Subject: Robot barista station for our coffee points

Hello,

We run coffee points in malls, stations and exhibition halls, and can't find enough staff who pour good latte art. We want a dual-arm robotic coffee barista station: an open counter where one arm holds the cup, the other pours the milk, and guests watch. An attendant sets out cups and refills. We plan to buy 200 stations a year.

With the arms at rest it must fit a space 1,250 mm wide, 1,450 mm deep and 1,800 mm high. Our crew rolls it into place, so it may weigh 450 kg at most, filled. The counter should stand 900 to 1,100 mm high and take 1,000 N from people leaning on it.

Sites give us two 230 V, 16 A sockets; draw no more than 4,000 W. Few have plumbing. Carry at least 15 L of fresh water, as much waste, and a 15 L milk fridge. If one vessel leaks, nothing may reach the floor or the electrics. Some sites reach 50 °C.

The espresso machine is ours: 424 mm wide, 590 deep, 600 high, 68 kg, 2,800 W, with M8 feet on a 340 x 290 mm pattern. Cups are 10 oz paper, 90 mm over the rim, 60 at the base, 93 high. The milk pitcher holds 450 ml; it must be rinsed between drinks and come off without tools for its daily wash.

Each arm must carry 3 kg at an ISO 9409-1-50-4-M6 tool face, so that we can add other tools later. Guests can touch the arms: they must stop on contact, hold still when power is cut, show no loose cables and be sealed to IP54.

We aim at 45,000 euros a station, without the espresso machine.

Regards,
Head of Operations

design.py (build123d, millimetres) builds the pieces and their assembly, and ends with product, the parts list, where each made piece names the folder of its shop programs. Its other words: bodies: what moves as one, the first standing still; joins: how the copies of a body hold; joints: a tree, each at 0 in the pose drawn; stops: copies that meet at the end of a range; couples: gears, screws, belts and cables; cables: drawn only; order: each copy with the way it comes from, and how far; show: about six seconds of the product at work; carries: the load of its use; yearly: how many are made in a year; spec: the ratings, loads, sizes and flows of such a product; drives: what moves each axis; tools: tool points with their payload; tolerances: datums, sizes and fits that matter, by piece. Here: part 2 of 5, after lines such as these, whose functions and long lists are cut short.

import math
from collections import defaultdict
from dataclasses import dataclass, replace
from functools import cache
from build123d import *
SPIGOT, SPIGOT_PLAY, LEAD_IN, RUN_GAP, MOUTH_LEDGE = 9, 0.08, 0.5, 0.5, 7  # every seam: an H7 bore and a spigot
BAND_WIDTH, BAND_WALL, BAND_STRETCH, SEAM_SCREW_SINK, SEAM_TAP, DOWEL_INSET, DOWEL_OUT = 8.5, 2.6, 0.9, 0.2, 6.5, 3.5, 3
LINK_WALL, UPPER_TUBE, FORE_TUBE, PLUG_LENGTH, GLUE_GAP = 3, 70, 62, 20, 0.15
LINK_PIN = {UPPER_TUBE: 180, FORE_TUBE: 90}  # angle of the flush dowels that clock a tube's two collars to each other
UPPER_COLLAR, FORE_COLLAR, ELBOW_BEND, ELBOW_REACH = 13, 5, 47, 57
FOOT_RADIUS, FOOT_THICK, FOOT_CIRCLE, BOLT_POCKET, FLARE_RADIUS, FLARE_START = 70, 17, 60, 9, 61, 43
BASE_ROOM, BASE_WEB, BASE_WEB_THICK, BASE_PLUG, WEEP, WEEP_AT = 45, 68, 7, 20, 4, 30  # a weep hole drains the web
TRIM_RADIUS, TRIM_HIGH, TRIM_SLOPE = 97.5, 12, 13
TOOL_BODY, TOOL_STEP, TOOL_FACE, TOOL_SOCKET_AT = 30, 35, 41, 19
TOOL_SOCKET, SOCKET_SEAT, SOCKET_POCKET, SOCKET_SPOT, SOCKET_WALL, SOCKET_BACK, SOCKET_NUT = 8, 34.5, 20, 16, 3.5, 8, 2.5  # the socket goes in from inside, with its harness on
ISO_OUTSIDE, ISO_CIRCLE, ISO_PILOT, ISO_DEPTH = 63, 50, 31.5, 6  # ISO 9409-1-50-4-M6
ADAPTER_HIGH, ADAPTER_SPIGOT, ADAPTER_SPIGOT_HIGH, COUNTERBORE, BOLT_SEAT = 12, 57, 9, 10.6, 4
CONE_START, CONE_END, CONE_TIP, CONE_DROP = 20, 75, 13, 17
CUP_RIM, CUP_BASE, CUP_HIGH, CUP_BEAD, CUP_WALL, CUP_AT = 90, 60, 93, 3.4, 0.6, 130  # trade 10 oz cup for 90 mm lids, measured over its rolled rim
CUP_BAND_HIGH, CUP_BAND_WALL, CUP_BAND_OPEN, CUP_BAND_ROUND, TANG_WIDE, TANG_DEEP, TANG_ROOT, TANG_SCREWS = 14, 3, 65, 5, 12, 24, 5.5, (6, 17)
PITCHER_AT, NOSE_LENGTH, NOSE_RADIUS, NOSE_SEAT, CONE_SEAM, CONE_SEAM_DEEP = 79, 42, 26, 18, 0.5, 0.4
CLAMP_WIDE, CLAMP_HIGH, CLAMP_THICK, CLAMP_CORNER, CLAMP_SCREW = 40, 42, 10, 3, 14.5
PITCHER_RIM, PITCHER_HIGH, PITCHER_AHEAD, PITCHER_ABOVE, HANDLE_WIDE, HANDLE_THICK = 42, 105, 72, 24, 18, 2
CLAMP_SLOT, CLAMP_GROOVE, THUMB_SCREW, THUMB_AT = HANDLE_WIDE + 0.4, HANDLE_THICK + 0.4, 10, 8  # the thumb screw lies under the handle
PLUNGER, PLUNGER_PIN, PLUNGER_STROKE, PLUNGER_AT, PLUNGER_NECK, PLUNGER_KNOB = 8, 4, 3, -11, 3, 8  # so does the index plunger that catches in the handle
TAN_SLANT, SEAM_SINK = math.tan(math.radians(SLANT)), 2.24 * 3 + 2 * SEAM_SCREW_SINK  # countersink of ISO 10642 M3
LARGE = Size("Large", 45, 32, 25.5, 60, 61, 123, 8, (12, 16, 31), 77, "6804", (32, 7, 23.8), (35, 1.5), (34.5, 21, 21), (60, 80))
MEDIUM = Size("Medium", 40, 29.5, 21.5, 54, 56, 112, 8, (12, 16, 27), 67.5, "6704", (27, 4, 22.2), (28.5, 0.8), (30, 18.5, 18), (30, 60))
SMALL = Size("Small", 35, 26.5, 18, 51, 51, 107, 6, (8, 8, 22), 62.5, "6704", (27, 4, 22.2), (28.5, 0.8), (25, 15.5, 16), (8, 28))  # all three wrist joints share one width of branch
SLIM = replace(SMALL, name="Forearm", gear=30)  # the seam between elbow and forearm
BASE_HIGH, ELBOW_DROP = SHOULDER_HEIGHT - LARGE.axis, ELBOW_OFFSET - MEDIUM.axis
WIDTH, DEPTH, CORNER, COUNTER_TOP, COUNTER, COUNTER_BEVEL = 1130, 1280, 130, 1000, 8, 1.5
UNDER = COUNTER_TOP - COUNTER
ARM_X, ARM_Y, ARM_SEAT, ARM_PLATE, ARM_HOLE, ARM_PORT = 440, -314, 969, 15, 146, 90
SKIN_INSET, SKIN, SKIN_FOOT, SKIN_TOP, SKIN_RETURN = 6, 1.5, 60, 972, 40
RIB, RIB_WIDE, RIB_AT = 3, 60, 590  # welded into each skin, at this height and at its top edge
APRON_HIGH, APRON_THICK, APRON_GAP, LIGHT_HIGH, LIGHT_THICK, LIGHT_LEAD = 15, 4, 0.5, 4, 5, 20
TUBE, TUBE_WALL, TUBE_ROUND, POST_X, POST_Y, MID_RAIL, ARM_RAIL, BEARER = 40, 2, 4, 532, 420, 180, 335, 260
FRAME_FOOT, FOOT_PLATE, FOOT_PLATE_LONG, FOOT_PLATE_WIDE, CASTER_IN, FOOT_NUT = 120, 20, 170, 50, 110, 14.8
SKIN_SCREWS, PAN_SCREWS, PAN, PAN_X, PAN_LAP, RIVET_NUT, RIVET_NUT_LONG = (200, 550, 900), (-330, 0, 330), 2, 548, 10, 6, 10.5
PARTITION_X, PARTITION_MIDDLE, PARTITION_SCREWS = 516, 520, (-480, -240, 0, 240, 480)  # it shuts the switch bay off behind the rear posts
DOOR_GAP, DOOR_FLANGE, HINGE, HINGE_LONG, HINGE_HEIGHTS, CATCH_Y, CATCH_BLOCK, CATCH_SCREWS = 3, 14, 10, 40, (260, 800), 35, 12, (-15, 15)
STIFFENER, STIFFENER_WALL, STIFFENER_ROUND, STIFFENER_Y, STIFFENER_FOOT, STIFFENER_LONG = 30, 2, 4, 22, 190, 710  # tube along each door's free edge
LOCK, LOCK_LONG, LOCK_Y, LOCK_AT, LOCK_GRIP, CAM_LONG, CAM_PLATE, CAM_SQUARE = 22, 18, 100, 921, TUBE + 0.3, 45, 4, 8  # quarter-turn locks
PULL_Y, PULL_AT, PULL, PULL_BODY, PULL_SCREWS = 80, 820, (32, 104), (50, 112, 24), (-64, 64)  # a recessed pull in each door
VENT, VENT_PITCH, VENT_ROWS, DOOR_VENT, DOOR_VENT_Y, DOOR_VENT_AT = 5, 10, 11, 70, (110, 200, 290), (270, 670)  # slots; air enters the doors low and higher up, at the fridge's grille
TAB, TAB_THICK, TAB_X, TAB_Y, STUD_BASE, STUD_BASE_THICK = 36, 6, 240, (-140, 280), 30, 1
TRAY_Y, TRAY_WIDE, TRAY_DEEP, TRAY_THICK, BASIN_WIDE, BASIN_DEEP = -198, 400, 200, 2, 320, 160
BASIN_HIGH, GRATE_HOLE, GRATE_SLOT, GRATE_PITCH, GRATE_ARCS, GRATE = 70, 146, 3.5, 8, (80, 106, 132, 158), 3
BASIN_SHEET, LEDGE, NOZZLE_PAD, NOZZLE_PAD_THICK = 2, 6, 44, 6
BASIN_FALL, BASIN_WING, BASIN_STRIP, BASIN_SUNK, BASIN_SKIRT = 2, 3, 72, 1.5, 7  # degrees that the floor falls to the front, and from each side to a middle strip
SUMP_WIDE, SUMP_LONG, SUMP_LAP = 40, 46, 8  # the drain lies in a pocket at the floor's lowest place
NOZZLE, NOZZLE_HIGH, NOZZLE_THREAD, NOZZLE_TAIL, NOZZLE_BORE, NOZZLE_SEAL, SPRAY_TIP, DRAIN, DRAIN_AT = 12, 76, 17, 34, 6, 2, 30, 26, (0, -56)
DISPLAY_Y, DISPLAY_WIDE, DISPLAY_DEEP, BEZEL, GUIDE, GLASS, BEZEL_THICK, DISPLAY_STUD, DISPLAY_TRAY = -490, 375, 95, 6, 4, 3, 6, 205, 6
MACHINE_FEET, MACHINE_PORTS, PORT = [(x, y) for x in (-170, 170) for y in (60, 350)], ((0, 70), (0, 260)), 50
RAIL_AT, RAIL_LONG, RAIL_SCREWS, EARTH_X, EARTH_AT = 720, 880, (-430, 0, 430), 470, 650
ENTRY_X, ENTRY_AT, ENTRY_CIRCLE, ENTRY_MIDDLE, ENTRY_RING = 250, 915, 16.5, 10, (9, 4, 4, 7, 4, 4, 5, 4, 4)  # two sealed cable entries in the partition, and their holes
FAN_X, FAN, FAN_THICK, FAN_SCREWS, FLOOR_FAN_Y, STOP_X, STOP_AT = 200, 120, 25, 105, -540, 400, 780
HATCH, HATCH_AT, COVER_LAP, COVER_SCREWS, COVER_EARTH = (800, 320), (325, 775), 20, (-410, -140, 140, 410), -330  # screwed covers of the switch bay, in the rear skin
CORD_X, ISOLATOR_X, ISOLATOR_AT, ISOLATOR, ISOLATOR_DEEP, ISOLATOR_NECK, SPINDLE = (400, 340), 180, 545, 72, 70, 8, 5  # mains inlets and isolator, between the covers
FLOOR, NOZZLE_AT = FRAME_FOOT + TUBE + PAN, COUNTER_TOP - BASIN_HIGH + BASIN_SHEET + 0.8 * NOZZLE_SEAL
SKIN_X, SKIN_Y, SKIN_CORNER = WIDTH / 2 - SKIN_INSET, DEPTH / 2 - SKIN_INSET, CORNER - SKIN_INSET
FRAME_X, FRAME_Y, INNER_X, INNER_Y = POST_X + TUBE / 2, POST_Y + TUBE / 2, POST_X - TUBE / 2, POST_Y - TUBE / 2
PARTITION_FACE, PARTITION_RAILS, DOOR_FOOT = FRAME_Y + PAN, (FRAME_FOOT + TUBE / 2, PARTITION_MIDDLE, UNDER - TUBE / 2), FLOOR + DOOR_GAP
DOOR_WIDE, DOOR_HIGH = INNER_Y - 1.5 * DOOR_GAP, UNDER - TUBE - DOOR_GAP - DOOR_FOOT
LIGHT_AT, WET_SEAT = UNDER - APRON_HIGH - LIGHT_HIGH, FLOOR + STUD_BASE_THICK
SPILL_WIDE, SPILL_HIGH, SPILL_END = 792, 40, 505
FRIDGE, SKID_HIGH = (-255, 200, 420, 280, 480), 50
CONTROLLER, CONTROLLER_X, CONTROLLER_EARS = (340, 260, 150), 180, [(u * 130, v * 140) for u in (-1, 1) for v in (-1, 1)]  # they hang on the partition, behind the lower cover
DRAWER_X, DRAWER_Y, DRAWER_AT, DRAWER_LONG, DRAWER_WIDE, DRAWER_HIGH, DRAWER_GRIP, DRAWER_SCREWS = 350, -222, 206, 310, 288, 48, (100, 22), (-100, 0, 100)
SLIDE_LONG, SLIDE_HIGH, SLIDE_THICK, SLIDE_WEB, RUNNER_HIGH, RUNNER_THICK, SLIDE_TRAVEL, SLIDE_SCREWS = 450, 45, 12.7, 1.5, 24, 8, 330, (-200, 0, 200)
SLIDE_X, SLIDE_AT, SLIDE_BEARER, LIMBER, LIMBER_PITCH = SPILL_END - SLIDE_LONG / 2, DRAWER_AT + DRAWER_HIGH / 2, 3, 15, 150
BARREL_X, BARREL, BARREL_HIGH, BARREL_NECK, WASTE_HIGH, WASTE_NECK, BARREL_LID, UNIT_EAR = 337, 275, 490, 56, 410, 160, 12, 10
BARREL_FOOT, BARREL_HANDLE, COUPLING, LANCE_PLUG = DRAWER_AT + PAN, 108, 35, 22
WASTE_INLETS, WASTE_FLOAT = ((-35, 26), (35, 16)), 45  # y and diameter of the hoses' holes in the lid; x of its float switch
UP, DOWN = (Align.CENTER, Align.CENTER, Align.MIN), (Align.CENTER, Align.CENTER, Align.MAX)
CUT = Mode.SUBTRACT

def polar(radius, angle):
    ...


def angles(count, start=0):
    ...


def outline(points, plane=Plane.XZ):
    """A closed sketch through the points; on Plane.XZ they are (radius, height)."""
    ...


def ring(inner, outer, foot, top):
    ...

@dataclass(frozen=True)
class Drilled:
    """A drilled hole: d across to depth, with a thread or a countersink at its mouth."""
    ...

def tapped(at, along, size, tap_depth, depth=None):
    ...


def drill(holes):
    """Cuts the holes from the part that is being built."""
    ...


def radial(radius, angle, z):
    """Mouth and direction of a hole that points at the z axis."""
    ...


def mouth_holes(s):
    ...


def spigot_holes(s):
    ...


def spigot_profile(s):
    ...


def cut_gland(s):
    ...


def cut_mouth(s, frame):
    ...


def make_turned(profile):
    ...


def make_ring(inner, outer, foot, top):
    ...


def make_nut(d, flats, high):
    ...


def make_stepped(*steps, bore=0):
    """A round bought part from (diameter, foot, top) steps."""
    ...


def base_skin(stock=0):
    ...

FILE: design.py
def base_room(stock=0):
    ledge, web = LARGE.gear - MOUTH_LEDGE, BASE_WEB + BASE_WEB_THICK
    return [outline([(0, -stock), (BASE_ROOM, -stock), (BASE_ROOM, FLARE_START), (ledge, BASE_WEB), (0, BASE_WEB)]), ring(0, ledge, web, BASE_HIGH + stock)]


def base_holes():
    return {"bolts": [Drilled((*polar(FOOT_CIRCLE, a), 0), (0, 0, 1), 9, FOOT_THICK + 0.5) for a in angles(4, 45)],
            "dowels": [Drilled((*polar(FOOT_CIRCLE, a), 0), (0, 0, 1), 6.1, 9) for a in (0, 180)],
            "weep": [Drilled((WEEP_AT, 0, BASE_WEB + BASE_WEB_THICK), (0, 0, -1), WEEP, BASE_WEB_THICK + 2)]}


def make_base():
    with BuildPart() as base:
        add(base_skin())
        for room in base_room():
            revolve(room, Axis.Z, mode=CUT)
        Hole(BASE_PLUG / 2, BASE_HIGH)  # M20 x 1.5 for the arm's plug
        with BuildSketch(Plane.XY.offset(FOOT_THICK)):
            with PolarLocations(FOOT_CIRCLE + BOLT_POCKET, 4, 45):
                SlotCenterToCenter(2 * BOLT_POCKET, 2 * BOLT_POCKET)
        extrude(amount=BASE_HIGH, mode=CUT)
        cut_mouth(LARGE, Location((0, 0, BASE_HIGH)))
        for holes in base_holes().values():
            drill(holes)
    return base.part


def trim_profile():
    bore = FLARE_RADIUS + 1
    return [(ARM_HOLE / 2 + 8, 0), (TRIM_RADIUS, 0), (TRIM_RADIUS, 3), (TRIM_RADIUS - TRIM_SLOPE, TRIM_HIGH), (bore + LEAD_IN, TRIM_HIGH),
            (bore, TRIM_HIGH - LEAD_IN), (bore, TRIM_HIGH - 4), (ARM_HOLE / 2 + 8, TRIM_HIGH - 4)]


def make_trim_ring():
    return make_turned(trim_profile())


def collar_profile(s, tube, high):
    plug = tube / 2 - LINK_WALL - GLUE_GAP
    bore = min(plug - LINK_WALL, s.gear - MOUTH_LEDGE)
    return [(bore, -SPIGOT), *spigot_profile(s), (s.neck, RUN_GAP), (s.neck, 2.5), (tube / 2 + 1, high), (plug, high),
            (plug, high + PLUG_LENGTH - 1), (plug - 1, high + PLUG_LENGTH), (bore, high + PLUG_LENGTH)]


def collar_holes(s, tube, high):
    pin = Drilled(*radial(tube / 2 - LINK_WALL - GLUE_GAP, LINK_PIN[tube], high + PLUG_LENGTH / 2), 3, 6, reamed=True)
    return [*spigot_holes(s), pin]


def make_collar(s, tube, high):
    """End fitting of a link tube: a spigot for the branch and a plug that is bonded and dowelled into the tube."""
    with BuildPart() as collar:
        revolve(outline(collar_profile(s, tube, high)), Axis.Z)
        cut_gland(s)
        drill(collar_holes(s, tube, high))
    return collar.part


def link_holes(tube, length):
    return [Drilled(*radial(tube / 2, LINK_PIN[tube], z), 3, LINK_WALL + 1, reamed=True) for z in (PLUG_LENGTH / 2, length - PLUG_LENGTH / 2)]


def make_link_tube(tube, length):
    with BuildPart() as link:
        revolve(ring(tube / 2 - LINK_WALL, tube / 2, 0, length), Axis.Z)
        drill(link_holes(tube, length))
    return link.part


ELBOW_FRAME = Location((ELBOW_REACH, 0, -ELBOW_DROP), (0, 90, 0))


@cache
def elbow_body(first, last, stock=0):
    """A quarter bend that tapers from radius first to last, with a straight end on each side."""
    start = ELBOW_BEND - ELBOW_DROP
    with BuildPart() as body:
        for k in range(7):
            turn, ease = 15 * k, (1 - math.cos(math.pi * k / 6)) / 2
            x, z = polar(ELBOW_BEND, turn)
            with BuildSketch(Plane((ELBOW_BEND - x, 0, start - z), x_dir=(-x, 0, -z), z_dir=(z, 0, -x))):
                Circle(first + (last - first) * ease)
        loft()
        extrude(body.faces().filter_by(Plane.XY)[0], amount=stock - start, dir=(0, 0, 1))
        extrude(body.faces().filter_by(Plane.YZ)[0], amount=ELBOW_REACH - ELBOW_BEND + stock, dir=(1, 0, 0))
    return body.part


def elbow_room(stock=0):
    """The cored room; it narrows to a ledge behind each mouth."""
    with BuildPart() as room:
        add(elbow_body(MEDIUM.neck - 5, SLIM.neck - 5, stock + 1))
        revolve(ring(MEDIUM.gear - MOUTH_LEDGE, MEDIUM.barrel, -SPIGOT - 7, stock + 2), Axis.Z, mode=CUT)
        revolve(ELBOW_FRAME * ring(SLIM.gear - MOUTH_LEDGE, SLIM.barrel, -SPIGOT - 7, stock + 2), Axis(ELBOW_FRAME.position, (1, 0, 0)), mode=CUT)
    return room.part


def make_elbow():
    with BuildPart() as elbow:
        add(elbow_body(MEDIUM.neck, SLIM.neck))
        add(elbow_room(), mode=CUT)
        cut_mouth(MEDIUM, Location())
        cut_mouth(SLIM, ELBOW_FRAME)
    return elbow.part


def tool_flange_profile():
    s, room = SMALL, SMALL.gear - MOUTH_LEDGE
    return [(0, ISO_DEPTH - TOOL_FACE), (ISO_PILOT / 2, ISO_DEPTH - TOOL_FACE), (ISO_PILOT / 2, LEAD_IN - TOOL_FACE), (ISO_PILOT / 2 + LEAD_IN, -TOOL_FACE),
            (ISO_OUTSIDE / 2 - LEAD_IN, -TOOL_FACE), (ISO_OUTSIDE / 2, LEAD_IN - TOOL_FACE), (ISO_OUTSIDE / 2, -TOOL_STEP), (s.neck - 4, -TOOL_STEP),
            (s.neck, -TOOL_BODY), (s.neck, -BAND_WIDTH), (s.band_seat, -BAND_WIDTH), (s.band_seat, 0), (s.gear + LEAD_IN, 0), (s.gear, -LEAD_IN),
            (s.gear, -SPIGOT), (room, -SPIGOT), (room, 3 - TOOL_BODY), (0, 3 - TOOL_BODY)]


def tool_flange_holes():
    bolts = [tapped((*polar(ISO_CIRCLE / 2, a), -TOOL_FACE), (0, 0, 1), 6, 9.5, 11) for a in angles(4, 45)]
    socket = Drilled(*radial(SOCKET_SEAT + SOCKET_WALL, 180, -TOOL_SOCKET_AT), TOOL_SOCKET + 0.2, SOCKET_WALL + 1)  # M8 x 1 sensor socket
    return [*mouth_holes(SMALL), *bolts, socket, Drilled((ISO_CIRCLE / 2, 0, -TOOL_FACE), (0, 0, 1), 6, 7, reamed=True)]


def make_tool_flange():
    with BuildPart() as flange:
        revolve(outline(tool_flange_profile()), Axis.Z)
        with BuildSketch():
            with Locations((-SOCKET_SEAT, 0)):
                RectangleRounded(SOCKET_SEAT, SOCKET_POCKET, 5, align=(Align.MIN, Align.CENTER))
        extrude(amount=3 - TOOL_BODY, mode=CUT)
        with Locations(Plane((-SOCKET_SEAT - SOCKET_WALL, 0, -TOOL_SOCKET_AT), z_dir=(-1, 0, 0))):
            Cylinder(SOCKET_SPOT / 2, 2, align=UP, mode=CUT)
        drill(tool_flange_holes())
    return flange.part


def make_tool_socket():
    """Rear-mounted: its collar, with the seal in it, lies inside on z = 0."""
    return make_stepped((TOOL_SOCKET, -SOCKET_BACK, -3), (10, -3, 0), (TOOL_SOCKET, 0, 14))


# ---------------------------------------------------------------- tools: z points away from the flange, x is up
def tool_adapter_profile():
    pilot, top = ISO_PILOT / 2 - 0.02, ADAPTER_HIGH + ADAPTER_SPIGOT_HIGH
    return [(10, -4), (pilot - LEAD_IN, -4), (pilot, LEAD_IN - 4), (pilot, 0), (ISO_OUTSIDE / 2 - 0.3, 0), (ISO_OUTSIDE / 2, 0.3), (ISO_OUTSIDE / 2, ADAPTER_HIGH),
            (ADAPTER_SPIGOT / 2, ADAPTER_HIGH), (ADAPTER_SPIGOT / 2, top - LEAD_IN), (ADAPTER_SPIGOT / 2 - LEAD_IN, top), (10, top)]


def cone_screws():
    """Three flush screws hold a cone on its adapter."""
    return [radial(ISO_OUTSIDE / 2, a, ADAPTER_SPIGOT_HIGH / 2) for a in (90, 180, 270)]


def tool_adapter_holes():
    bolts = [Drilled((*polar(ISO_CIRCLE / 2, a), 0), (0, 0, 1), 6.6, 5) for a in angles(4, 45)]
    cone = [tapped(*radial(ADAPTER_SPIGOT / 2, a, ADAPTER_HIGH + ADAPTER_SPIGOT_HIGH / 2), 3, SEAM_TAP) for a in (90, 180, 270)]
    return [*bolts, *cone, Drilled((ISO_CIRCLE / 2, 0, 0), (0, 0, 1), 6.1, 7)]


def make_tool_adapter():
    with BuildPart() as adapter:
        revolve(outline(tool_adapter_profile()), Axis.Z)
        with Locations((0, 0, BOLT_SEAT)):
            with PolarLocations(ISO_CIRCLE / 2, 4, 45):
                Cylinder(COUNTERBORE / 2, 20, align=UP, mode=CUT)
        drill(tool_adapter_holes())
    return adapter.part


def cone_holes():
    return [Drilled(*screw, 3.4, 4, sink=SEAM_SINK) for screw in cone_screws()]


def tang_screws():
    return [(-CONE_DROP - CONE_TIP + 3, 0, CONE_END - z) for z in TANG_SCREWS]


def make_cup_cone():
    """Straight underneath and sloping on top; the band's tang sits in its tip."""
    with BuildPart() as cone:
        with BuildSketch(Plane.XY.offset(CONE_START)):
            Circle(ISO_OUTSIDE / 2)
        with BuildSketch(Plane.XY.offset(CONE_END)):
            with Locations((-CONE_DROP, 0)):
                Circle(CONE_TIP)
        loft()
        Cylinder(ISO_OUTSIDE / 2, CONE_START, align=UP)
        with BuildSketch(Plane.XY.offset(ADAPTER_SPIGOT_HIGH)):
            Circle(ADAPTER_SPIGOT / 2 - 1)
        with BuildSketch(Plane.XY.offset(CONE_END - TANG_DEEP - 4)):
            with Locations((-8, 0)):
                Circle(18)
        loft(mode=CUT)
        Cylinder(ADAPTER_SPIGOT / 2 + 0.15, ADAPTER_SPIGOT_HIGH + 1, align=UP, mode=CUT)
        drill(cone_holes())
        with Locations((-CONE_DROP, 0, CONE_END)):
            Box(CUP_BAND_HIGH + 0.2, TANG_WIDE + 0.4, TANG_DEEP + 0.3, align=DOWN, mode=CUT)
        for at in tang_screws():
            with Locations(Plane(at, z_dir=(-1, 0, 0))):
                Cylinder(3.2, 10, align=UP, mode=CUT)
                Cylinder(1.7, 4, align=DOWN, mode=CUT)
    return cone.part


BAND_BORE = CUP_RIM / 2 - CUP_BEAD + CUP_WALL  # the cup's radius under its rolled rim, which stands 2.8 over the band's bore
CUP_TAPER = (BAND_BORE - CUP_BASE / 2) / (CUP_HIGH - CUP_BEAD)
TANG_END, CUP_BAND_TIP = CUP_AT - CONE_END + TANG_DEEP, polar(BAND_BORE, CUP_BAND_OPEN)[0]


def cup_band_sketch():
    with BuildSketch() as sketch:
        Circle(BAND_BORE + CUP_BAND_WALL)
        with Locations((-TANG_END / 2, 0)):
            RectangleRounded(TANG_END, TANG_WIDE, 1)
        fillet([v for v in sketch.vertices() if abs(math.hypot(v.X, v.Y) - BAND_BORE - CUP_BAND_WALL) < 0.01 and v.X < 0], TANG_ROOT)
    return sketch.sketch


def cup_band_holes():
    return [tapped((TANG_DEEP - z - TANG_END, 0, -CUP_BAND_HIGH), (0, 0, 1), 3, 7) for z in TANG_SCREWS]


def make_cup_band():
    with BuildPart() as band:
        extrude(cup_band_sketch(), amount=-CUP_BAND_HIGH)
        Cone(BAND_BORE - CUP_TAPER * CUP_BAND_HIGH, BAND_BORE, CUP_BAND_HIGH, align=DOWN, mode=CUT)
        with BuildSketch(Plane.XZ):
            with Locations((CUP_BAND_TIP, 0)):
                RectangleRounded(2 * TANG_END, CUP_BAND_HIGH, CUP_BAND_ROUND, align=(Align.MAX, Align.MAX))
        extrude(amount=CUP_RIM, both=True, mode=Mode.INTERSECT)
        drill(cup_band_holes())
    return band.part


def make_cup():
    """The underside of its rim lies on z = 0."""
    rim, base, foot = CUP_RIM / 2, CUP_BASE / 2, CUP_BEAD - CUP_HIGH
    inside = lambda z: (BAND_BORE + CUP_TAPER * z - CUP_WALL, z)
    return make_turned([(0, foot + 5), inside(foot + 5), inside(foot), (base, foot), (BAND_BORE, 0), (rim - 0.9, 0), (rim, CUP_BEAD / 2), (rim - 0.9, CUP_BEAD),
                        inside(CUP_BEAD), inside(foot + 5 + CUP_WALL), (0, foot + 5 + CUP_WALL)])


def clamp_screws():
    return [(0, NOSE_SEAT, PITCHER_AT + z) for z in (-CLAMP_SCREW, CLAMP_SCREW)]


def pitcher_cone_profile():
    end, nose, seat, step = PITCHER_AT + NOSE_LENGTH / 2, PITCHER_AT - NOSE_LENGTH / 2, ADAPTER_SPIGOT / 2 + SPIGOT_PLAY / 2, ADAPTER_SPIGOT_HIGH + 1
    return [(0, nose - 5), (NOSE_RADIUS - 1, nose - 5), (seat - 1, step), (seat, step), (seat, LEAD_IN), (seat + LEAD_IN, 0), (ISO_OUTSIDE / 2, 0),
            (ISO_OUTSIDE / 2, CONE_START), (NOSE_RADIUS + 3, nose), (NOSE_RADIUS - 1, end - 3), (NOSE_RADIUS - 4, end), (0, end)]


def pitcher_cone_holes():
    return [*cone_holes(), *[Drilled(at, (0, -1, 0), 4.5, NOSE_SEAT + 0.5) for at in clamp_screws()]]


def cone_seam():
    """Radius and height along the floor of the seam on each side; it runs out on the nose."""
    slope, root = (ISO_OUTSIDE / 2 - NOSE_RADIUS - 3) / (PITCHER_AT - NOSE_LENGTH / 2 - CONE_START), ISO_OUTSIDE / 2 - CONE_SEAM_DEEP
    return [(root, 0), (root, CONE_START), (root - slope * (PITCHER_AT - CONE_START), PITCHER_AT)]


def make_pitcher_cone():
    """Tapers to a half-round nose; the pitcher's handle is clamped on the nose's flat. The seam along it is a groove in one piece."""
    with BuildPart() as cone:
        revolve(outline(pitcher_cone_profile()), Axis.Z)
        for side in (-1, 1):
            extrude(outline([(side * r, z) for r, z in (*cone_seam(), (ISO_OUTSIDE, PITCHER_AT), (ISO_OUTSIDE, 0))]), amount=CONE_SEAM / 2, both=True, mode=CUT)
        with Locations((0, 0, PITCHER_AT)):
            Box(ISO_OUTSIDE, ISO_OUTSIDE, NOSE_LENGTH, align=(Align.CENTER, Align.MAX, Align.CENTER), mode=CUT)
        with Locations(*[Plane(at, z_dir=(0, 1, 0)) for at in clamp_screws()]):
            Cylinder(4, NOSE_RADIUS, align=UP, mode=CUT)
        drill(pitcher_cone_holes())
    return cone.part


def clamp_holes():
    screws = [tapped((*spot, 0), (0, 0, 1), 4, CLAMP_THICK + 1.5) for spot in ((0, -CLAMP_SCREW), (0, CLAMP_SCREW), (THUMB_AT, 0))]
    return [*screws, Drilled((PLUNGER_AT, 0, 0), (0, 0, 1), PLUNGER - 1, CLAMP_THICK + 4, PLUNGER, CLAMP_THICK + 2, fine=1)]


def clamp_sketch():
    with BuildSketch() as sketch:
        RectangleRounded(CLAMP_HIGH, CLAMP_WIDE, CLAMP_CORNER)
    return sketch.sketch


def make_pitcher_clamp():
    """The handle drops through its groove onto its top edge, where the plunger's pin springs into it; the thumb screw only takes up the play."""
    with BuildPart() as clamp:
        extrude(clamp_sketch(), amount=CLAMP_THICK)
        Box(CLAMP_HIGH, CLAMP_SLOT, CLAMP_GROOVE, align=UP, mode=CUT)
        drill(clamp_holes())
    return clamp.part


def make_plunger_body():
    """Its collar lies on z = 0; the spring is inside."""
    with BuildPart() as body:
        add(make_nut(PLUNGER_PIN + 0.05, 10, PLUNGER_NECK))
        revolve(ring(PLUNGER_PIN / 2 + 0.025, PLUNGER / 2, CLAMP_GROOVE + 0.6 - CLAMP_THICK, 0), Axis.Z)
    return body.part


def make_plunger_pin():
    """Pin and knob; a pull on the knob frees the pitcher for washing."""
    r, tip, top = PLUNGER_PIN / 2, 0.2 - CLAMP_THICK, PLUNGER_NECK + PLUNGER_KNOB
    return make_turned([(0, tip), (r - 0.3, tip), (r, tip + 0.3), (r, PLUNGER_NECK), (4.5, PLUNGER_NECK), (4.5, top - 5), (7, top - 3), (7, top - 1), (6, top), (0, top)])


def pitcher_body(inset):
    """Rim at z = 0, spout toward +y."""
    with BuildPart() as body:
        revolve(outline([(0, inset - PITCHER_HIGH), (PITCHER_RIM - 2 - inset, inset - PITCHER_HIGH), (PITCHER_RIM + 1 - inset, 4 - PITCHER_HIGH),
                         (PITCHER_RIM - 3 - inset, -14), (PITCHER_RIM - inset, 0), (0, 0)]), Axis.Z)
        with BuildSketch(Plane.XY.offset(inset - 60)):
            with BuildLine():
                Polyline((-3, 30 - inset), (3, 30 - inset), (1, 38 - inset), (-1, 38 - inset), close=True)
            make_face()
        with BuildSketch():
            with BuildLine():
                Polyline((inset - 24, 30), (24 - inset, 30), (2 - inset, 56 - inset), (inset - 2, 56 - inset), close=True)
            make_face()
        loft()
    return body.part


def make_pitcher():
    back, t = -PITCHER_AHEAD, HANDLE_THICK
    with BuildPart() as pitcher:
        add(pitcher_body(0))
        extrude(outline([(-30, -1), (back + 2, -1), (back, -3), (back, -70), (back + t, -70), (back + t, -1 - t), (-30, -1 - t)], Plane.YZ), amount=HANDLE_WIDE / 2, both=True)
        add(pitcher_body(0.8), mode=CUT)
        with Locations(Plane((0, back, PLUNGER_AT - PITCHER_ABOVE), z_dir=(0, 1, 0))):
            Hole(PLUNGER_PIN / 2 + 0.25, t)
    return pitcher.part


# ---------------------------------------------------------------- counter
def studs():
    """Weld studs under the counter, each over a tab of the frame."""
    sides = [(x * (INNER_X - TAB / 2), y) for x in (-1, 1) for y in TAB_Y]
    return sides + [(x * TAB_X, y * (INNER_Y - TAB / 2)) for x in (-1, 1) for y in (-1, 1)]


def make_counter():
    with BuildPart() as counter:
        with BuildSketch():
            RectangleRounded(WIDTH, DEPTH, CORNER)
            with Locations((-ARM_X, ARM_Y), (ARM_X, ARM_Y)):
                Circle(ARM_HOLE / 2, mode=CUT)
            with Locations((0, TRAY_Y)):
                RectangleRounded(BASIN_WIDE + 12, BASIN_DEEP + 12, 4, mode=CUT)
            with Locations((0, DISPLAY_Y)):
                SlotOverall(DISPLAY_WIDE + 0.6, DISPLAY_DEEP + 0.6, mode=CUT)
            with Locations(*MACHINE_PORTS):
                Circle(PORT / 2, mode=CUT)
            with Locations(*MACHINE_FEET):
                Circle(4.5, mode=CUT)
        extrude(amount=COUNTER)
        chamfer(counter.faces().sort_by(Axis.Z)[-1].outer_wire().edges(), COUNTER_BEVEL)
    return counter.part


def u_shape(inset, thick, end):
    """The front half of a strip that follows the cabinet's outline, cut off at y = end."""
    with BuildSketch() as sketch:
        RectangleRounded(WIDTH - 2 * inset, DEPTH - 2 * inset, CORNER - inset)
        if thick:
            RectangleRounded(WIDTH - 2 * (inset + thick), DEPTH - 2 * (inset + thick), CORNER - inset - thick, mode=CUT)
        with Locations((0, end)):
            Rectangle(WIDTH, DEPTH, align=(Align.CENTER, Align.MIN), mode=CUT)
    return sketch.sketch


def make_apron():
    with BuildPart() as apron:
        extrude(u_shape(SKIN_INSET, APRON_THICK, -APRON_GAP), amount=APRON_HIGH)
    return apron.part


def make_light_strip():
    with BuildPart() as strip:
        extrude(u_shape(SKIN_INSET, LIGHT_THICK, -APRON_GAP), amount=LIGHT_HIGH)
    return strip.part


def make_slot_ring(inset, width, high):
    with BuildPart() as piece:
        with BuildSketch():
            SlotOverall(DISPLAY_WIDE - 2 * inset, DISPLAY_DEEP - 2 * inset)
            if width:
                SlotOverall(DISPLAY_WIDE - 2 * (inset + width), DISPLAY_DEEP - 2 * (inset + width), mode=CUT)
        extrude(amount=high)
    return piece.part


def make_display_bezel():
    return make_slot_ring(0, BEZEL, BEZEL_THICK)


def make_light_guide():
    return make_slot_ring(BEZEL + 0.2, GUIDE + 0.5, BEZEL_THICK)


def make_display_tray():
    """Holds the display flush with the counter from below."""
    with BuildPart() as tray:
        with BuildSketch():
            RectangleRounded(2 * DISPLAY_STUD + 30, DISPLAY_DEEP, 8)
            with Locations((-DISPLAY_STUD, 0), (DISPLAY_STUD, 0)):
                Circle(4, mode=CUT)
            Circle(8, mode=CUT)
        extrude(amount=DISPLAY_TRAY)
    return tray.part


def make_tray_flange():
    with BuildPart() as flange:
        with BuildSketch():
            RectangleRounded(TRAY_WIDE, TRAY_DEEP, 3)
            RectangleRounded(BASIN_WIDE, BASIN_DEEP, 1, mode=CUT)
        extrude(amount=TRAY_THICK)
    return flange.part


def folded(points, thick, plane):
    """Section of a sheet whose inside corners are the points; it lies to their right, with bends of one thickness."""
    with BuildSketch(plane) as sketch:
        with BuildLine() as line:
            FilletPolyline(*points, radius=thick)
            offset(amount=thick, side=Side.RIGHT)
        make_face()
    return sketch.sketch


BASIN_FLOOR = Plane((0, 0, -BASIN_SUNK), x_dir=(1, 0, 0), z_dir=(0, *polar(1, 90 + BASIN_FALL)))  # underside of the middle strip
WING_RISE = (BASIN_WIDE - BASIN_STRIP) / 2 * math.tan(math.radians(BASIN_WING))


def basin_openings():
    """For the nozzle's pad, and the drain's pocket, which runs out at the front."""
    with BuildSketch() as sketch:
        Circle(NOZZLE_PAD / 2 + 0.2)
        with Locations((0, -BASIN_DEEP / 2)):
            RectangleRounded(SUMP_WIDE, 2 * SUMP_LONG, 4)
    return sketch.sketch


def make_basin():
    """Floor and side walls, folded from one sheet and set at a slant between the two ends, so that all of the floor falls to the drain."""
    half = [(BASIN_STRIP / 2, BASIN_SHEET), (BASIN_WIDE / 2, BASIN_SHEET + WING_RISE), (BASIN_WIDE / 2, BASIN_HIGH + 10)]
    across = Plane(BASIN_FLOOR.origin, x_dir=(1, 0, 0), z_dir=-BASIN_FLOOR.y_dir)
    with BuildPart() as basin:
        extrude(folded([*[(-x, z) for x, z in reversed(half)], *half], BASIN_SHEET, across), amount=BASIN_DEEP, both=True)
        with Locations((0, 0, BASIN_HIGH)):
            Box(TRAY_WIDE, BASIN_DEEP, BASIN_HIGH + BASIN_SKIRT, align=DOWN, mode=Mode.INTERSECT)
        extrude(BASIN_FLOOR * basin_openings(), amount=2 * BASIN_SHEET, both=True, mode=CUT)
    return basin.part


def make_basin_end():
    """Front or back wall."""
    with BuildPart() as end:
        with BuildSketch() as sketch:
            Rectangle(BASIN_WIDE + 2 * BASIN_SHEET, BASIN_HIGH + BASIN_SKIRT, align=(Align.CENTER, Align.MIN))
            fillet(sketch.vertices().group_by(Axis.Y)[0], 2 * BASIN_SHEET)
        extrude(amount=BASIN_SHEET)
    return end.part


def make_drain_seat():
    """Welded under the pocket, so that the drain's flange lies below the floor."""
    with BuildPart() as seat:
        with BuildSketch() as sketch:
            with Locations((0, -BASIN_DEEP / 2)):
                Rectangle(SUMP_WIDE + 2 * SUMP_LAP, SUMP_LONG + SUMP_LAP, align=(Align.CENTER, Align.MIN))
            fillet(sketch.vertices().group_by(Axis.Y)[-1], SUMP_LAP)
            with Locations(DRAIN_AT):
                Circle(DRAIN / 2 + 0.25, mode=CUT)
        extrude(amount=BASIN_SHEET)
    return seat.part


def make_grate_ledge():
    with BuildPart() as ledge:
        Box(LEDGE, LEDGE, BASIN_WIDE - 4)
    return ledge.part


def make_nozzle_pad():
    """Welded level through the basin's floor, it holds the nozzle upright and spreads a knock on it."""
    return make_ring(NOZZLE / 2 + 0.25, NOZZLE_PAD / 2, 0, NOZZLE_PAD_THICK)


def grate_slots():
    """Middle and length of each slot: rows across the grate, broken along circles round the opening."""
    slots, rows = [], int((BASIN_DEEP / 2 - 10) / GRATE_PITCH)
    for y in (GRATE_PITCH * k for k in range(-rows, rows + 1)):
        ends = [min(round(math.sqrt(r * r - y * y)), BASIN_WIDE / 2 - 10) for r in (*GRATE_ARCS, BASIN_WIDE)]
        slots += [(side * (a + b - 4) / 2, y, b - a - 4) for a, b in zip(ends, ends[1:]) if b - a > 11 for side in (-1, 1)]
    return slots


def grate_openings():
    with BuildSketch() as sketch:
        Circle(GRATE_HOLE / 2)
        for x, y, length in grate_slots():
            with Locations((x, y)):
                SlotOverall(length, GRATE_SLOT)
    return sketch.sketch


def make_grate():
    """Lies on the two ledges and lifts out."""
    with BuildPart() as grate:
        with BuildSketch():
            RectangleRounded(BASIN_WIDE - 2, BASIN_DEEP - 2, 2)
            add(grate_openings(), mode=CUT)
        extrude(amount=GRATE)
    return grate.part


def nozzle_profile():
    r = NOZZLE / 2
    return [(NOZZLE_BORE / 2, -NOZZLE_TAIL), (4.25, -NOZZLE_TAIL), (4.75, 0.5 - NOZZLE_TAIL), (4.75, -NOZZLE_THREAD - 1), (r, 0.25 - NOZZLE_THREAD), (r, 0), (10, 0), (10, 3), (r, 3),
            (r, NOZZLE_HIGH), (NOZZLE_BORE / 2, NOZZLE_HIGH)]


def nozzle_holes():
    return [tapped((0, 0, NOZZLE_HIGH), (0, 0, -1), 8, 12)]


def make_spray_tip():
    r = NOZZLE / 2 + 0.5
    with BuildPart() as tip:
        revolve(outline([(2.5, -9), (4, -9), (4, 0), (r, 0), (r, SPRAY_TIP), (1.25, SPRAY_TIP), (1.25, SPRAY_TIP - 3), (2.5, SPRAY_TIP - 4)]), Axis.Z)
        fillet(tip.faces().sort_by(Axis.Z)[-1].outer_wire().edges(), r - 1.5)
    return tip.part


def make_nozzle():
    """Rinse nozzle: M12 x 1 through the basin's floor, M8 for the spray tip, and a tail for 3/8 inch push-fit tube."""
    with BuildPart() as nozzle:
        revolve(outline(nozzle_profile()), Axis.Z)
        drill(nozzle_holes())
    return nozzle.part


# ---------------------------------------------------------------- cabinet
CATCH_HOLES = [side * CATCH_Y + y for side in (-1, 1) for y in CATCH_SCREWS]
PAN_HOLES = [(PAN_LAP, y) for y in PAN_SCREWS] + [(0, y) for y in CATCH_HOLES]  # inward from the middle of a side rail, and along it
FRAME_TUBES = {  # length; holes as (mouth, direction, diameter, depth); the tube lies along z
    "Post": (UNDER - FRAME_FOOT, [Drilled((0, side * TUBE / 2, z - FRAME_FOOT), (0, -side, 0), d, TUBE_WALL + 1) for z in SKIN_SCREWS for side, d in ((-1, 6.6), (1, 12))]),
    "Top side rail": (2 * INNER_Y, [Drilled((0, -TUBE / 2, INNER_Y + y), (0, 1, 0), RIVET_NUT, TUBE_WALL + 1) for y in CATCH_HOLES]
                      + [Drilled((TUBE / 2, LIGHT_AT + LIGHT_HIGH / 2 - UNDER + TUBE / 2, INNER_Y - LIGHT_LEAD), (-1, 0, 0), 8, TUBE + 1)]),
    "Bottom side rail": (2 * INNER_Y, [Drilled((x, TUBE / 2, INNER_Y + y), (0, -1, 0), RIVET_NUT, TUBE_WALL + 1) for x, y in PAN_HOLES]),
    "Cross rail": (2 * INNER_X, []),
    "Partition rail": (2 * INNER_X, [Drilled((TUBE / 2, 0, INNER_X + x), (-1, 0, 0), RIVET_NUT, TUBE_WALL + 1) for x in PARTITION_SCREWS]),
    "Arm rail": (INNER_Y + MID_RAIL - TUBE / 2, [])}


def make_box_tube(side, wall, corner, length, holes=()):
    with BuildPart() as tube:
        with BuildSketch():
            RectangleRounded(side, side, corner)
            RectangleRounded(side - 2 * wall, side - 2 * wall, corner - wall, mode=CUT)
        extrude(amount=length)
        drill(holes)
    return tube.part


def make_frame_tube(name):
    return make_box_tube(TUBE, TUBE_WALL, TUBE_ROUND, *FRAME_TUBES[name])


def arm_plate_sketch():
    inner, outer, front = ARM_RAIL + TUBE / 2 - ARM_X, INNER_X - ARM_X, -INNER_Y - ARM_Y
    with BuildSketch() as sketch:
        with Locations(((inner + outer) / 2, 0)):
            RectangleRounded(outer - inner, -2 * front, 6)
        Circle(ARM_PORT / 2, mode=CUT)  # a hand reaches the arm's plug through it
    return sketch.sketch


def arm_plate_holes():
    return [*[tapped((*polar(FOOT_CIRCLE, a), ARM_PLATE), (0, 0, -1), 8, ARM_PLATE + 2.5) for a in angles(4, 45)],
            *[Drilled((*polar(FOOT_CIRCLE, a), ARM_PLATE), (0, 0, -1), 6, ARM_PLATE + 2, reamed=True) for a in (0, 180)]]


def make_arm_plate():
    with BuildPart() as plate:
        extrude(arm_plate_sketch(), amount=ARM_PLATE)
        drill(arm_plate_holes())
    return plate.part


def foot_plate_holes():
    return [tapped((0, 0, 0), (0, 0, 1), 16, FOOT_PLATE + 4), tapped((CASTER_IN, 0, 0), (0, 0, 1), 12, FOOT_PLATE + 3.5)]


def foot_plate_sketch():
    with BuildSketch() as sketch:
        with Locations(((FOOT_PLATE_LONG - FOOT_PLATE_WIDE) / 2 + 5, 0)):
            RectangleRounded(FOOT_PLATE_LONG, TUBE, 4)
    return sketch.sketch


def make_foot_plate():
    with BuildPart() as plate:
        extrude(foot_plate_sketch(), amount=FOOT_PLATE)
        drill(foot_plate_holes())
    return plate.part


def make_counter_tab():
    with BuildPart() as tab:
        with BuildSketch():
            RectangleRounded(TAB, TAB, 2)
            Circle(4.1, mode=CUT)
        extrude(amount=TAB_THICK)
    return tab.part


def ears(unit):
    x, y, length, width, _ = unit
    return [(x + side * (length / 2 + UNIT_EAR), y) for side in (-1, 1)]


def spill_tray_holes():
    return [(side * (POST_X - x), y) for side in (-1, 1) for x, y in PAN_HOLES]


def make_spill_tray():
    """Floor and long walls, folded from one sheet. The ends are welded in short of its length, so that its screws stand outside the water."""
    y = SPILL_WIDE / 2
    with BuildPart() as tray:
        extrude(folded([(-y, SPILL_HIGH), (-y, PAN), (y, PAN), (y, SPILL_HIGH)], PAN, Plane.YZ), amount=SPILL_END + 3 * PAN, both=True)
        with BuildSketch():
            RectangleRounded(2 * PAN_X, SPILL_WIDE - 6 * PAN, 5)
        extrude(amount=PAN)
        with Locations(*spill_tray_holes()):
            Hole(2.75, 5)
    return tray.part

def make_spill_tray_end():
    with BuildPart() as end:
        with BuildSketch() as sketch:
            Rectangle(SPILL_WIDE - 0.4, SPILL_HIGH - PAN, align=(Align.CENTER, Align.MIN))
            fillet(sketch.vertices().group_by(Axis.Y)[0], PAN)
        extrude(amount=PAN)
    return end.part


def make_slide_bearer():
    """Stands on edge across the spill tray and carries a slide of each drawer; water passes its notches to the leak sensor."""
    with BuildPart() as bearer:
        with BuildSketch() as sketch:
            Rectangle(2 * SPILL_END - 0.4, DRAWER_AT + DRAWER_HIGH - FLOOR, align=(Align.CENTER, Align.MIN))
            fillet(sketch.vertices().group_by(Axis.Y)[-1], 4)
            with GridLocations(LIMBER_PITCH, 1, 7, 1):
                Circle(LIMBER, mode=CUT)
            with Locations(*[(side * (SLIDE_X + x), SLIDE_AT - FLOOR) for side in (-1, 1) for x in SLIDE_SCREWS]):
                Circle(RIVET_NUT / 2, mode=CUT)
        extrude(amount=SLIDE_BEARER)
    return bearer.part


DRAWER_RELIEF = 3 * PAN  # each wall ends this far from the drawer's corner


def make_drawer():
    """Four walls folded up from one sheet, open at the corners so that it drains; a hand slot in each short wall."""
    x, y = DRAWER_LONG / 2 - PAN, DRAWER_WIDE / 2 - PAN
    with BuildPart() as drawer:
        for half, plane, span in ((y, Plane.YZ, DRAWER_LONG), (x, Plane.XZ, DRAWER_WIDE)):
            extrude(folded([(-half, DRAWER_HIGH), (-half, PAN), (half, PAN), (half, DRAWER_HIGH)], PAN, plane), amount=span / 2 - DRAWER_RELIEF, both=True)
        with BuildSketch(Plane.YZ):
            with Locations((0, DRAWER_HIGH / 2)):
                SlotOverall(*DRAWER_GRIP)
        extrude(amount=DRAWER_LONG, both=True, mode=CUT)
        with BuildSketch(Plane.XZ):
            with Locations(*[(x, DRAWER_HIGH / 2) for x in DRAWER_SCREWS]):
                Circle(2.5)
        extrude(amount=DRAWER_WIDE, both=True, mode=CUT)
    return drawer.part


def make_slide_rail():
    """Its back lies on z = 0; the balls and end stops are left out."""
    with BuildPart() as rail:
        Box(SLIDE_LONG, SLIDE_HIGH, SLIDE_THICK - SLIDE_WEB, align=UP)
        with Locations((0, 0, SLIDE_WEB)):
            Box(SLIDE_LONG, RUNNER_HIGH + 0.1, SLIDE_THICK, align=UP, mode=CUT)
        with Locations(*[(x, 0) for x in SLIDE_SCREWS]):
            Hole(2.5, 5)
    return rail.part


def runner_threads():
    return [tapped((DRAWER_X - SLIDE_X + x, 0, SLIDE_THICK), (0, 0, -1), 4, RUNNER_THICK) for x in DRAWER_SCREWS]


def make_slide_runner():
    """The rail's screws go in through its three large holes."""
    with BuildPart() as runner:
        with Locations((0, 0, SLIDE_THICK)):
            Box(SLIDE_LONG, RUNNER_HIGH, RUNNER_THICK, align=DOWN)
        with Locations(*[(x, 0) for x in SLIDE_SCREWS]):
            Hole(5, 2 * SLIDE_THICK)
        drill(runner_threads())
    return runner.part


def controller_ears():
    return [(side * CONTROLLER_X + x, HATCH_AT[0] + z) for side in (-1, 1) for x, z in CONTROLLER_EARS]


def make_partition():
    """A closed wall from the floor to the counter, between the wet bay and the switch bay; its y is the height."""
    with BuildPart() as wall:
        with BuildSketch():
            with Locations((0, (FRAME_FOOT + UNDER) / 2)):
                RectangleRounded(2 * PARTITION_X, UNDER - FRAME_FOOT - 4, 3)
            with Locations(*[(x, z) for x in PARTITION_SCREWS for z in PARTITION_RAILS]):
                Circle(3, mode=CUT)
            with Locations(*[(x, RAIL_AT) for x in RAIL_SCREWS], *controller_ears()):
                Circle(RIVET_NUT / 2, mode=CUT)
            with Locations((-ENTRY_X, ENTRY_AT), (ENTRY_X, ENTRY_AT)):
                Circle(PORT / 2, mode=CUT)
        extrude(amount=PAN)
    return wall.part


ENTRY_HOLES = [(ENTRY_MIDDLE, (0, 0)), *[(d, polar(ENTRY_CIRCLE, a)) for d, a in zip(ENTRY_RING, angles(len(ENTRY_RING)))]]


def make_cable_entry():
    """Each hole seals and grips one cable."""
    with BuildPart() as entry:
        add(make_stepped((PORT + 8, -PAN - 2, -PAN), (PORT, -PAN, 0), (PORT + 8, 0, 2)))
        for d, spot in ENTRY_HOLES:
            with Locations(spot):
                Hole(d / 2, 10)
    return entry.part


def front_openings():
    """x, height and diameter of the holes for the stop buttons, one in front of each arm."""
    return [(side * STOP_X, STOP_AT, 22.4) for side in (-1, 1)]


def cover_screws():
    return [(x, side * (HATCH[1] + COVER_LAP) / 2) for x in COVER_SCREWS for side in (-1, 1)]


def rear_openings():
    """x, height and diameter of the holes for mains inlets, isolator and the covers' rivet nuts, as seen from outside."""
    nuts = [(x, z + dz, RIVET_NUT) for z in HATCH_AT for x, dz in cover_screws()]
    return [*[(x, ISOLATOR_AT, 20.4) for x in CORD_X], (ISOLATOR_X, ISOLATOR_AT, 22.4), *nuts]


def fan_screws():
    return [(side * FAN_X + u * FAN_SCREWS / 2, v * FAN_SCREWS / 2) for side in (-1, 1) for u in (-1, 1) for v in (-1, 1)]


def fan_vents():
    """Two round fields of slots, each with the holes for a fan's screws."""
    with BuildSketch() as sketch:
        for y in (VENT_PITCH * (k - VENT_ROWS // 2) for k in range(VENT_ROWS)):
            with Locations((-FAN_X, y), (FAN_X, y)):
                SlotOverall(2 * round(math.sqrt((FAN / 2 - 4) ** 2 - y ** 2)), VENT)
        with Locations(*fan_screws()):
            Circle(2.25)
    return sketch.sketch


def make_rear_cover():
    """It takes a tool to open. The upper one carries the switch bay's fans, and the lower one lets their air in."""
    with BuildPart() as cover:
        with BuildSketch():
            RectangleRounded(HATCH[0] + 2 * COVER_LAP, HATCH[1] + 2 * COVER_LAP, 8)
            add(fan_vents(), mode=CUT)
            with Locations(*cover_screws()):
                Circle(2.75, mode=CUT)
        extrude(amount=PAN)
    return cover.part


def make_skin(openings, hatches=()):
    """Rolled corners; the return flanges lie on the posts."""
    x, y, end, r = SKIN_X - SKIN, SKIN_Y - SKIN, FRAME_Y + SKIN, SKIN_CORNER - SKIN
    with BuildPart() as skin:
        with BuildSketch(Plane.XY.offset(SKIN_FOOT)):
            with BuildLine():
                FilletPolyline((SKIN_RETURN - x, -end), (-x, -end), (-x, -y), (x, -y), (x, -end), (x - SKIN_RETURN, -end), radius=(SKIN, r, r, SKIN))
                offset(amount=SKIN, side=Side.RIGHT)
            make_face()
        extrude(amount=SKIN_TOP - SKIN_FOOT)
        with Locations(*[Plane((side * POST_X, -FRAME_Y, z), z_dir=(0, 1, 0)) for side in (-1, 1) for z in SKIN_SCREWS]):
            Hole(3.2, 5)
        with BuildSketch(Plane.XZ.offset(SKIN_Y)):
            for x, z, d in openings:
                with Locations((x, z)):
                    Circle(d / 2)
            for z in hatches:
                with Locations((0, z)):
                    RectangleRounded(*HATCH, 10)
        extrude(amount=-SKIN, mode=CUT)
    return skin.part


def make_front_skin():
    return make_skin(front_openings())


def make_rear_skin():
    return make_skin(rear_openings(), HATCH_AT)


def make_skin_floor():
    """Welded into a skin, above the casters' sweep; it closes the overhang and keeps the corners round. The front one carries the wet bay's fans."""
    with BuildPart() as floor:
        extrude(u_shape(SKIN_INSET + SKIN, 0, -FRAME_Y - 2 * SKIN - 2), amount=PAN)
        extrude(Pos(0, FLOOR_FAN_Y) * fan_vents(), amount=PAN, mode=CUT)
    return floor.part


def make_skin_rib():
    with BuildPart() as rib:
        extrude(u_shape(SKIN_INSET + SKIN, RIB_WIDE, -FRAME_Y - 2 * SKIN - 2), amount=RIB)
    return rib.part


def make_door_stiffener():
    return make_box_tube(STIFFENER, STIFFENER_WALL, STIFFENER_ROUND, STIFFENER_LONG)


def door_openings(hand):
    """For the lock, the pull and the air, about the middle of the door; its top lies toward +y or -y, by the hand."""
    on_door = lambda y, z: ((DOOR_GAP + DOOR_WIDE) / 2 - y, hand * (z - DOOR_FOOT - DOOR_HIGH / 2))
    with BuildSketch() as sketch:
        with Locations(on_door(LOCK_Y, LOCK_AT)):
            Circle(LOCK / 2 + 0.2)
        with Locations(on_door(PULL_Y, PULL_AT)):
            RectangleRounded(PULL[0] + 0.6, PULL[1] + 0.6, 6)
        with Locations(*[on_door(PULL_Y, PULL_AT + z) for z in PULL_SCREWS]):
            Circle(2.5)
        with Locations(*[on_door(y, z) for y in DOOR_VENT_Y for z in DOOR_VENT_AT]):
            with GridLocations(1, VENT_PITCH, 1, VENT_ROWS):
                SlotOverall(DOOR_VENT, VENT)
    return sketch.sketch


def make_door(hand):
    """Outside face on y = 0; its top lies toward +z or -z, by the hand."""
    x = DOOR_WIDE / 2 - SKIN
    with BuildPart() as door:
        extrude(folded([(-x, DOOR_FLANGE), (-x, SKIN), (x, SKIN), (x, DOOR_FLANGE)], SKIN, Plane.XY), amount=DOOR_HIGH / 2, both=True)
        extrude(Plane.XZ * door_openings(hand), amount=2 * SKIN, both=True, mode=CUT)
    return door.part


def pull_threads():
    return [tapped((0, y, -SKIN), (0, 0, -1), 4, 12) for y in PULL_SCREWS]


def make_door_pull():
    """Its rim is flush with the door's face, z = 0; four fingers hook behind it."""
    wide, long, deep = PULL_BODY
    with BuildPart() as pull:
        with BuildSketch():
            RectangleRounded(*PULL, 6)
        extrude(amount=-SKIN)
        with BuildSketch(Plane.XY.offset(-SKIN)):
            RectangleRounded(wide, long, 8)
            SlotCenterToCenter(2 * PULL_SCREWS[1], 12, rotation=90)
        extrude(amount=-deep)
        with BuildSketch():
            RectangleRounded(PULL[0] - 6, PULL[1] - 6, 4)
        extrude(amount=-5, mode=CUT)
        with BuildSketch(Plane.XY.offset(-5)):
            RectangleRounded(wide - 5, long - 5, 6)
        extrude(amount=5.5 - deep, mode=CUT)
        drill(pull_threads())
    return pull.part


def make_hinge_half(pin):
    """Weld-on hinge: the half with the pin lies below z = 0, the other above; the leaf points to +x."""
    with BuildPart() as half:
        with BuildSketch():
            Circle(HINGE / 2)
            Rectangle(16, HINGE, align=(Align.MIN, Align.CENTER))
        extrude(amount=-HINGE_LONG if pin else HINGE_LONG)
        Cylinder(3 if pin else 3.05, 20 if pin else 21, align=UP, mode=Mode.ADD if pin else CUT)
    return half.part


def make_lock_housing():
    return make_turned([(7.05, -LOCK_LONG), (LOCK / 2, -LOCK_LONG), (LOCK / 2, 0), (14, 0), (13, 4), (8.55, 4), (8.55, 0), (7.05, 0)])


def make_lock_barrel():
    """The key turns it; a square carries the cam, and an M6 end its nut."""
    with BuildPart() as barrel:
        add(make_stepped((6, -LOCK_GRIP - 14, -LOCK_GRIP), (14, -LOCK_GRIP, -LOCK_LONG - 2), (17, -LOCK_LONG - 2, -LOCK_LONG - 0.05), (14, -LOCK_LONG - 0.05, 0.05), (17, 0.05, 4)))
        with Locations((0, 0, -LOCK_GRIP)):
            Box(CAM_SQUARE, CAM_SQUARE, CAM_PLATE - 0.5, align=DOWN)
        with Locations((0, 0, 4)):
            Box(8, 2, 6, align=DOWN, mode=CUT)
    return barrel.part


def make_lock_cam():
    with BuildPart() as cam:
        with BuildSketch():
            with Locations(((CAM_LONG - 10) / 2, 0)):
                SlotOverall(CAM_LONG + 10, 20)
            Rectangle(CAM_SQUARE + 0.1, CAM_SQUARE + 0.1, mode=CUT)
        extrude(amount=-CAM_PLATE)
    return cam.part


def make_catch():
    with BuildPart() as catch:
        Box(2 * (TUBE / 2 - SKIN), 44, 3, align=DOWN)
        with Locations((TUBE / 2 - SKIN - CATCH_BLOCK / 2, 0, 0)):
            Box(CATCH_BLOCK, 20, 18, align=DOWN)
        with Locations(*[(0, y) for y in CATCH_SCREWS]):
            Hole(2.25, 5)
    return catch.part


def make_caster():
    with BuildPart() as caster:
        Cylinder(6, FOOT_PLATE - 1, align=UP)
        Cylinder(24, 14, align=DOWN)
        extrude(outline([(-22, -14), (22, -14), (36, -64), (18, -68)], Plane.XZ), amount=17, both=True)
        with Locations(Plane((25, 0, -58), z_dir=(0, 1, 0))):
            Cylinder(37.5, 26)
    return caster.part


def make_floor_unit(unit, round=6, skid=0):
    """A bought unit that stands in the spill tray, fastened by two ears; two skids, this long, can lift it over the tray's rim."""
    _, _, length, width, high = unit
    with BuildPart() as case:
        with BuildSketch():
            RectangleRounded(length, width, round)
        extrude(amount=high)
        with BuildSketch():
            SlotOverall(length + 4 * UNIT_EAR, 20)
            with Locations(*ears((0, 0, *unit[2:]))):
                Circle(3.3, mode=CUT)
        extrude(amount=2)
        if skid:
            Box(length - 2 * skid, width, SKID_HIGH, align=UP, mode=CUT)
    return case.part


def make_fridge():
    """Two skids lift it over the spill tray's rim. Its door, and the condenser's grille under it, face -x."""
    _, _, length, width, _ = FRIDGE
    with BuildPart() as fridge:
        add(make_floor_unit(FRIDGE, skid=40))
        with BuildSketch(Plane.YZ.offset(-length / 2)):
            with Locations((0, DOOR_VENT_AT[0] - WET_SEAT)):
                with GridLocations(1, VENT_PITCH, 1, VENT_ROWS - 2):
                    SlotOverall(width - 40, VENT)
            with Locations((0, SKID_HIGH + 115)):
                Rectangle(width, 3)
        extrude(amount=6, mode=CUT)
    return fridge.part


def make_controller():
    with BuildPart() as case:
        with BuildSketch():
            RectangleRounded(*CONTROLLER[:2], 6)
        extrude(amount=CONTROLLER[2])
        with BuildSketch():
            with Locations(*CONTROLLER_EARS):
                SlotOverall(3 * UNIT_EAR, 2 * UNIT_EAR, rotation=90)
                Circle(2.5, mode=CUT)
        extrude(amount=2)
    return case.part


def make_barrel(high, neck):
    """With two handles on its shoulder."""
    r, mouth, shoulder = BARREL / 2, neck / 2, high - 50 - (BARREL - neck) / 4
    with BuildPart() as barrel:
        revolve(outline([(0, 0), (r - 10, 0), (r, 10), (r, shoulder), (mouth, high - 50), (mouth, high), (0, high)]), Axis.Z)
        with BuildSketch(Plane.YZ.offset(-BARREL_HANDLE), Plane.YZ.offset(BARREL_HANDLE)):
            with Locations((0, shoulder + 20)):
                RectangleRounded(120, 100, 24)
                RectangleRounded(90, 70, 12, mode=CUT)
        extrude(amount=8, both=True)
        revolve(outline([(0, 2), (r - 11, 2), (r - 2, 11), (r - 2, shoulder - 2), (mouth - 4, high - 52), (mouth - 4, high), (0, high)]), Axis.Z, mode=CUT)
    return barrel.part


def make_lance():
    """Suction tube with the float of the empty switch near its foot; on its cap, the hose's quick coupling and the switch's plug."""
    foot = 15 - BARREL_HIGH
    with BuildPart() as lance:
        add(make_stepped((12, foot, foot + 15), (30, foot + 15, foot + 45), (12, foot + 45, -15), (BARREL_NECK - 9, -15, 0), (BARREL_NECK + 8, 0, BARREL_LID),
                         (20, BARREL_LID, BARREL_LID + COUPLING), bore=8))
        with Locations((LANCE_PLUG, 0, BARREL_LID)):
            Cylinder(7, COUPLING, align=UP)
    return lance.part


def make_waste_lid():
    """The hoses hang loose in its holes, which also vent the can; the float of the full switch hangs under it."""
    with BuildPart() as lid:
        add(make_stepped((WASTE_NECK - 9, -15, 0), (WASTE_NECK + 12, 0, BARREL_LID)))
        with Locations((WASTE_FLOAT, 0)):
            Cylinder(5, 100, align=DOWN)
        with Locations((WASTE_FLOAT, 0, -100)):
            Cylinder(15, 30, align=DOWN)
        for y, d in WASTE_INLETS:
            with Locations((0, y)):
                Hole(d / 2, 20)
    return lid.part


def make_din_rail():
    """EN 60715 top-hat rail, 35 x 7.5."""
    half = [(13.5, 0), (13.5, 6.5), (17.5, 6.5), (17.5, 7.5), (12.5, 7.5), (12.5, 1)]
    with BuildPart() as rail:
        extrude(outline([*half, *[(-u, v) for u, v in reversed(half)]], Plane.YZ), amount=RAIL_LONG / 2, both=True)
        with Locations(*[(x, 0) for x in RAIL_SCREWS]):
            Hole(2.25, 5)
    return rail.part
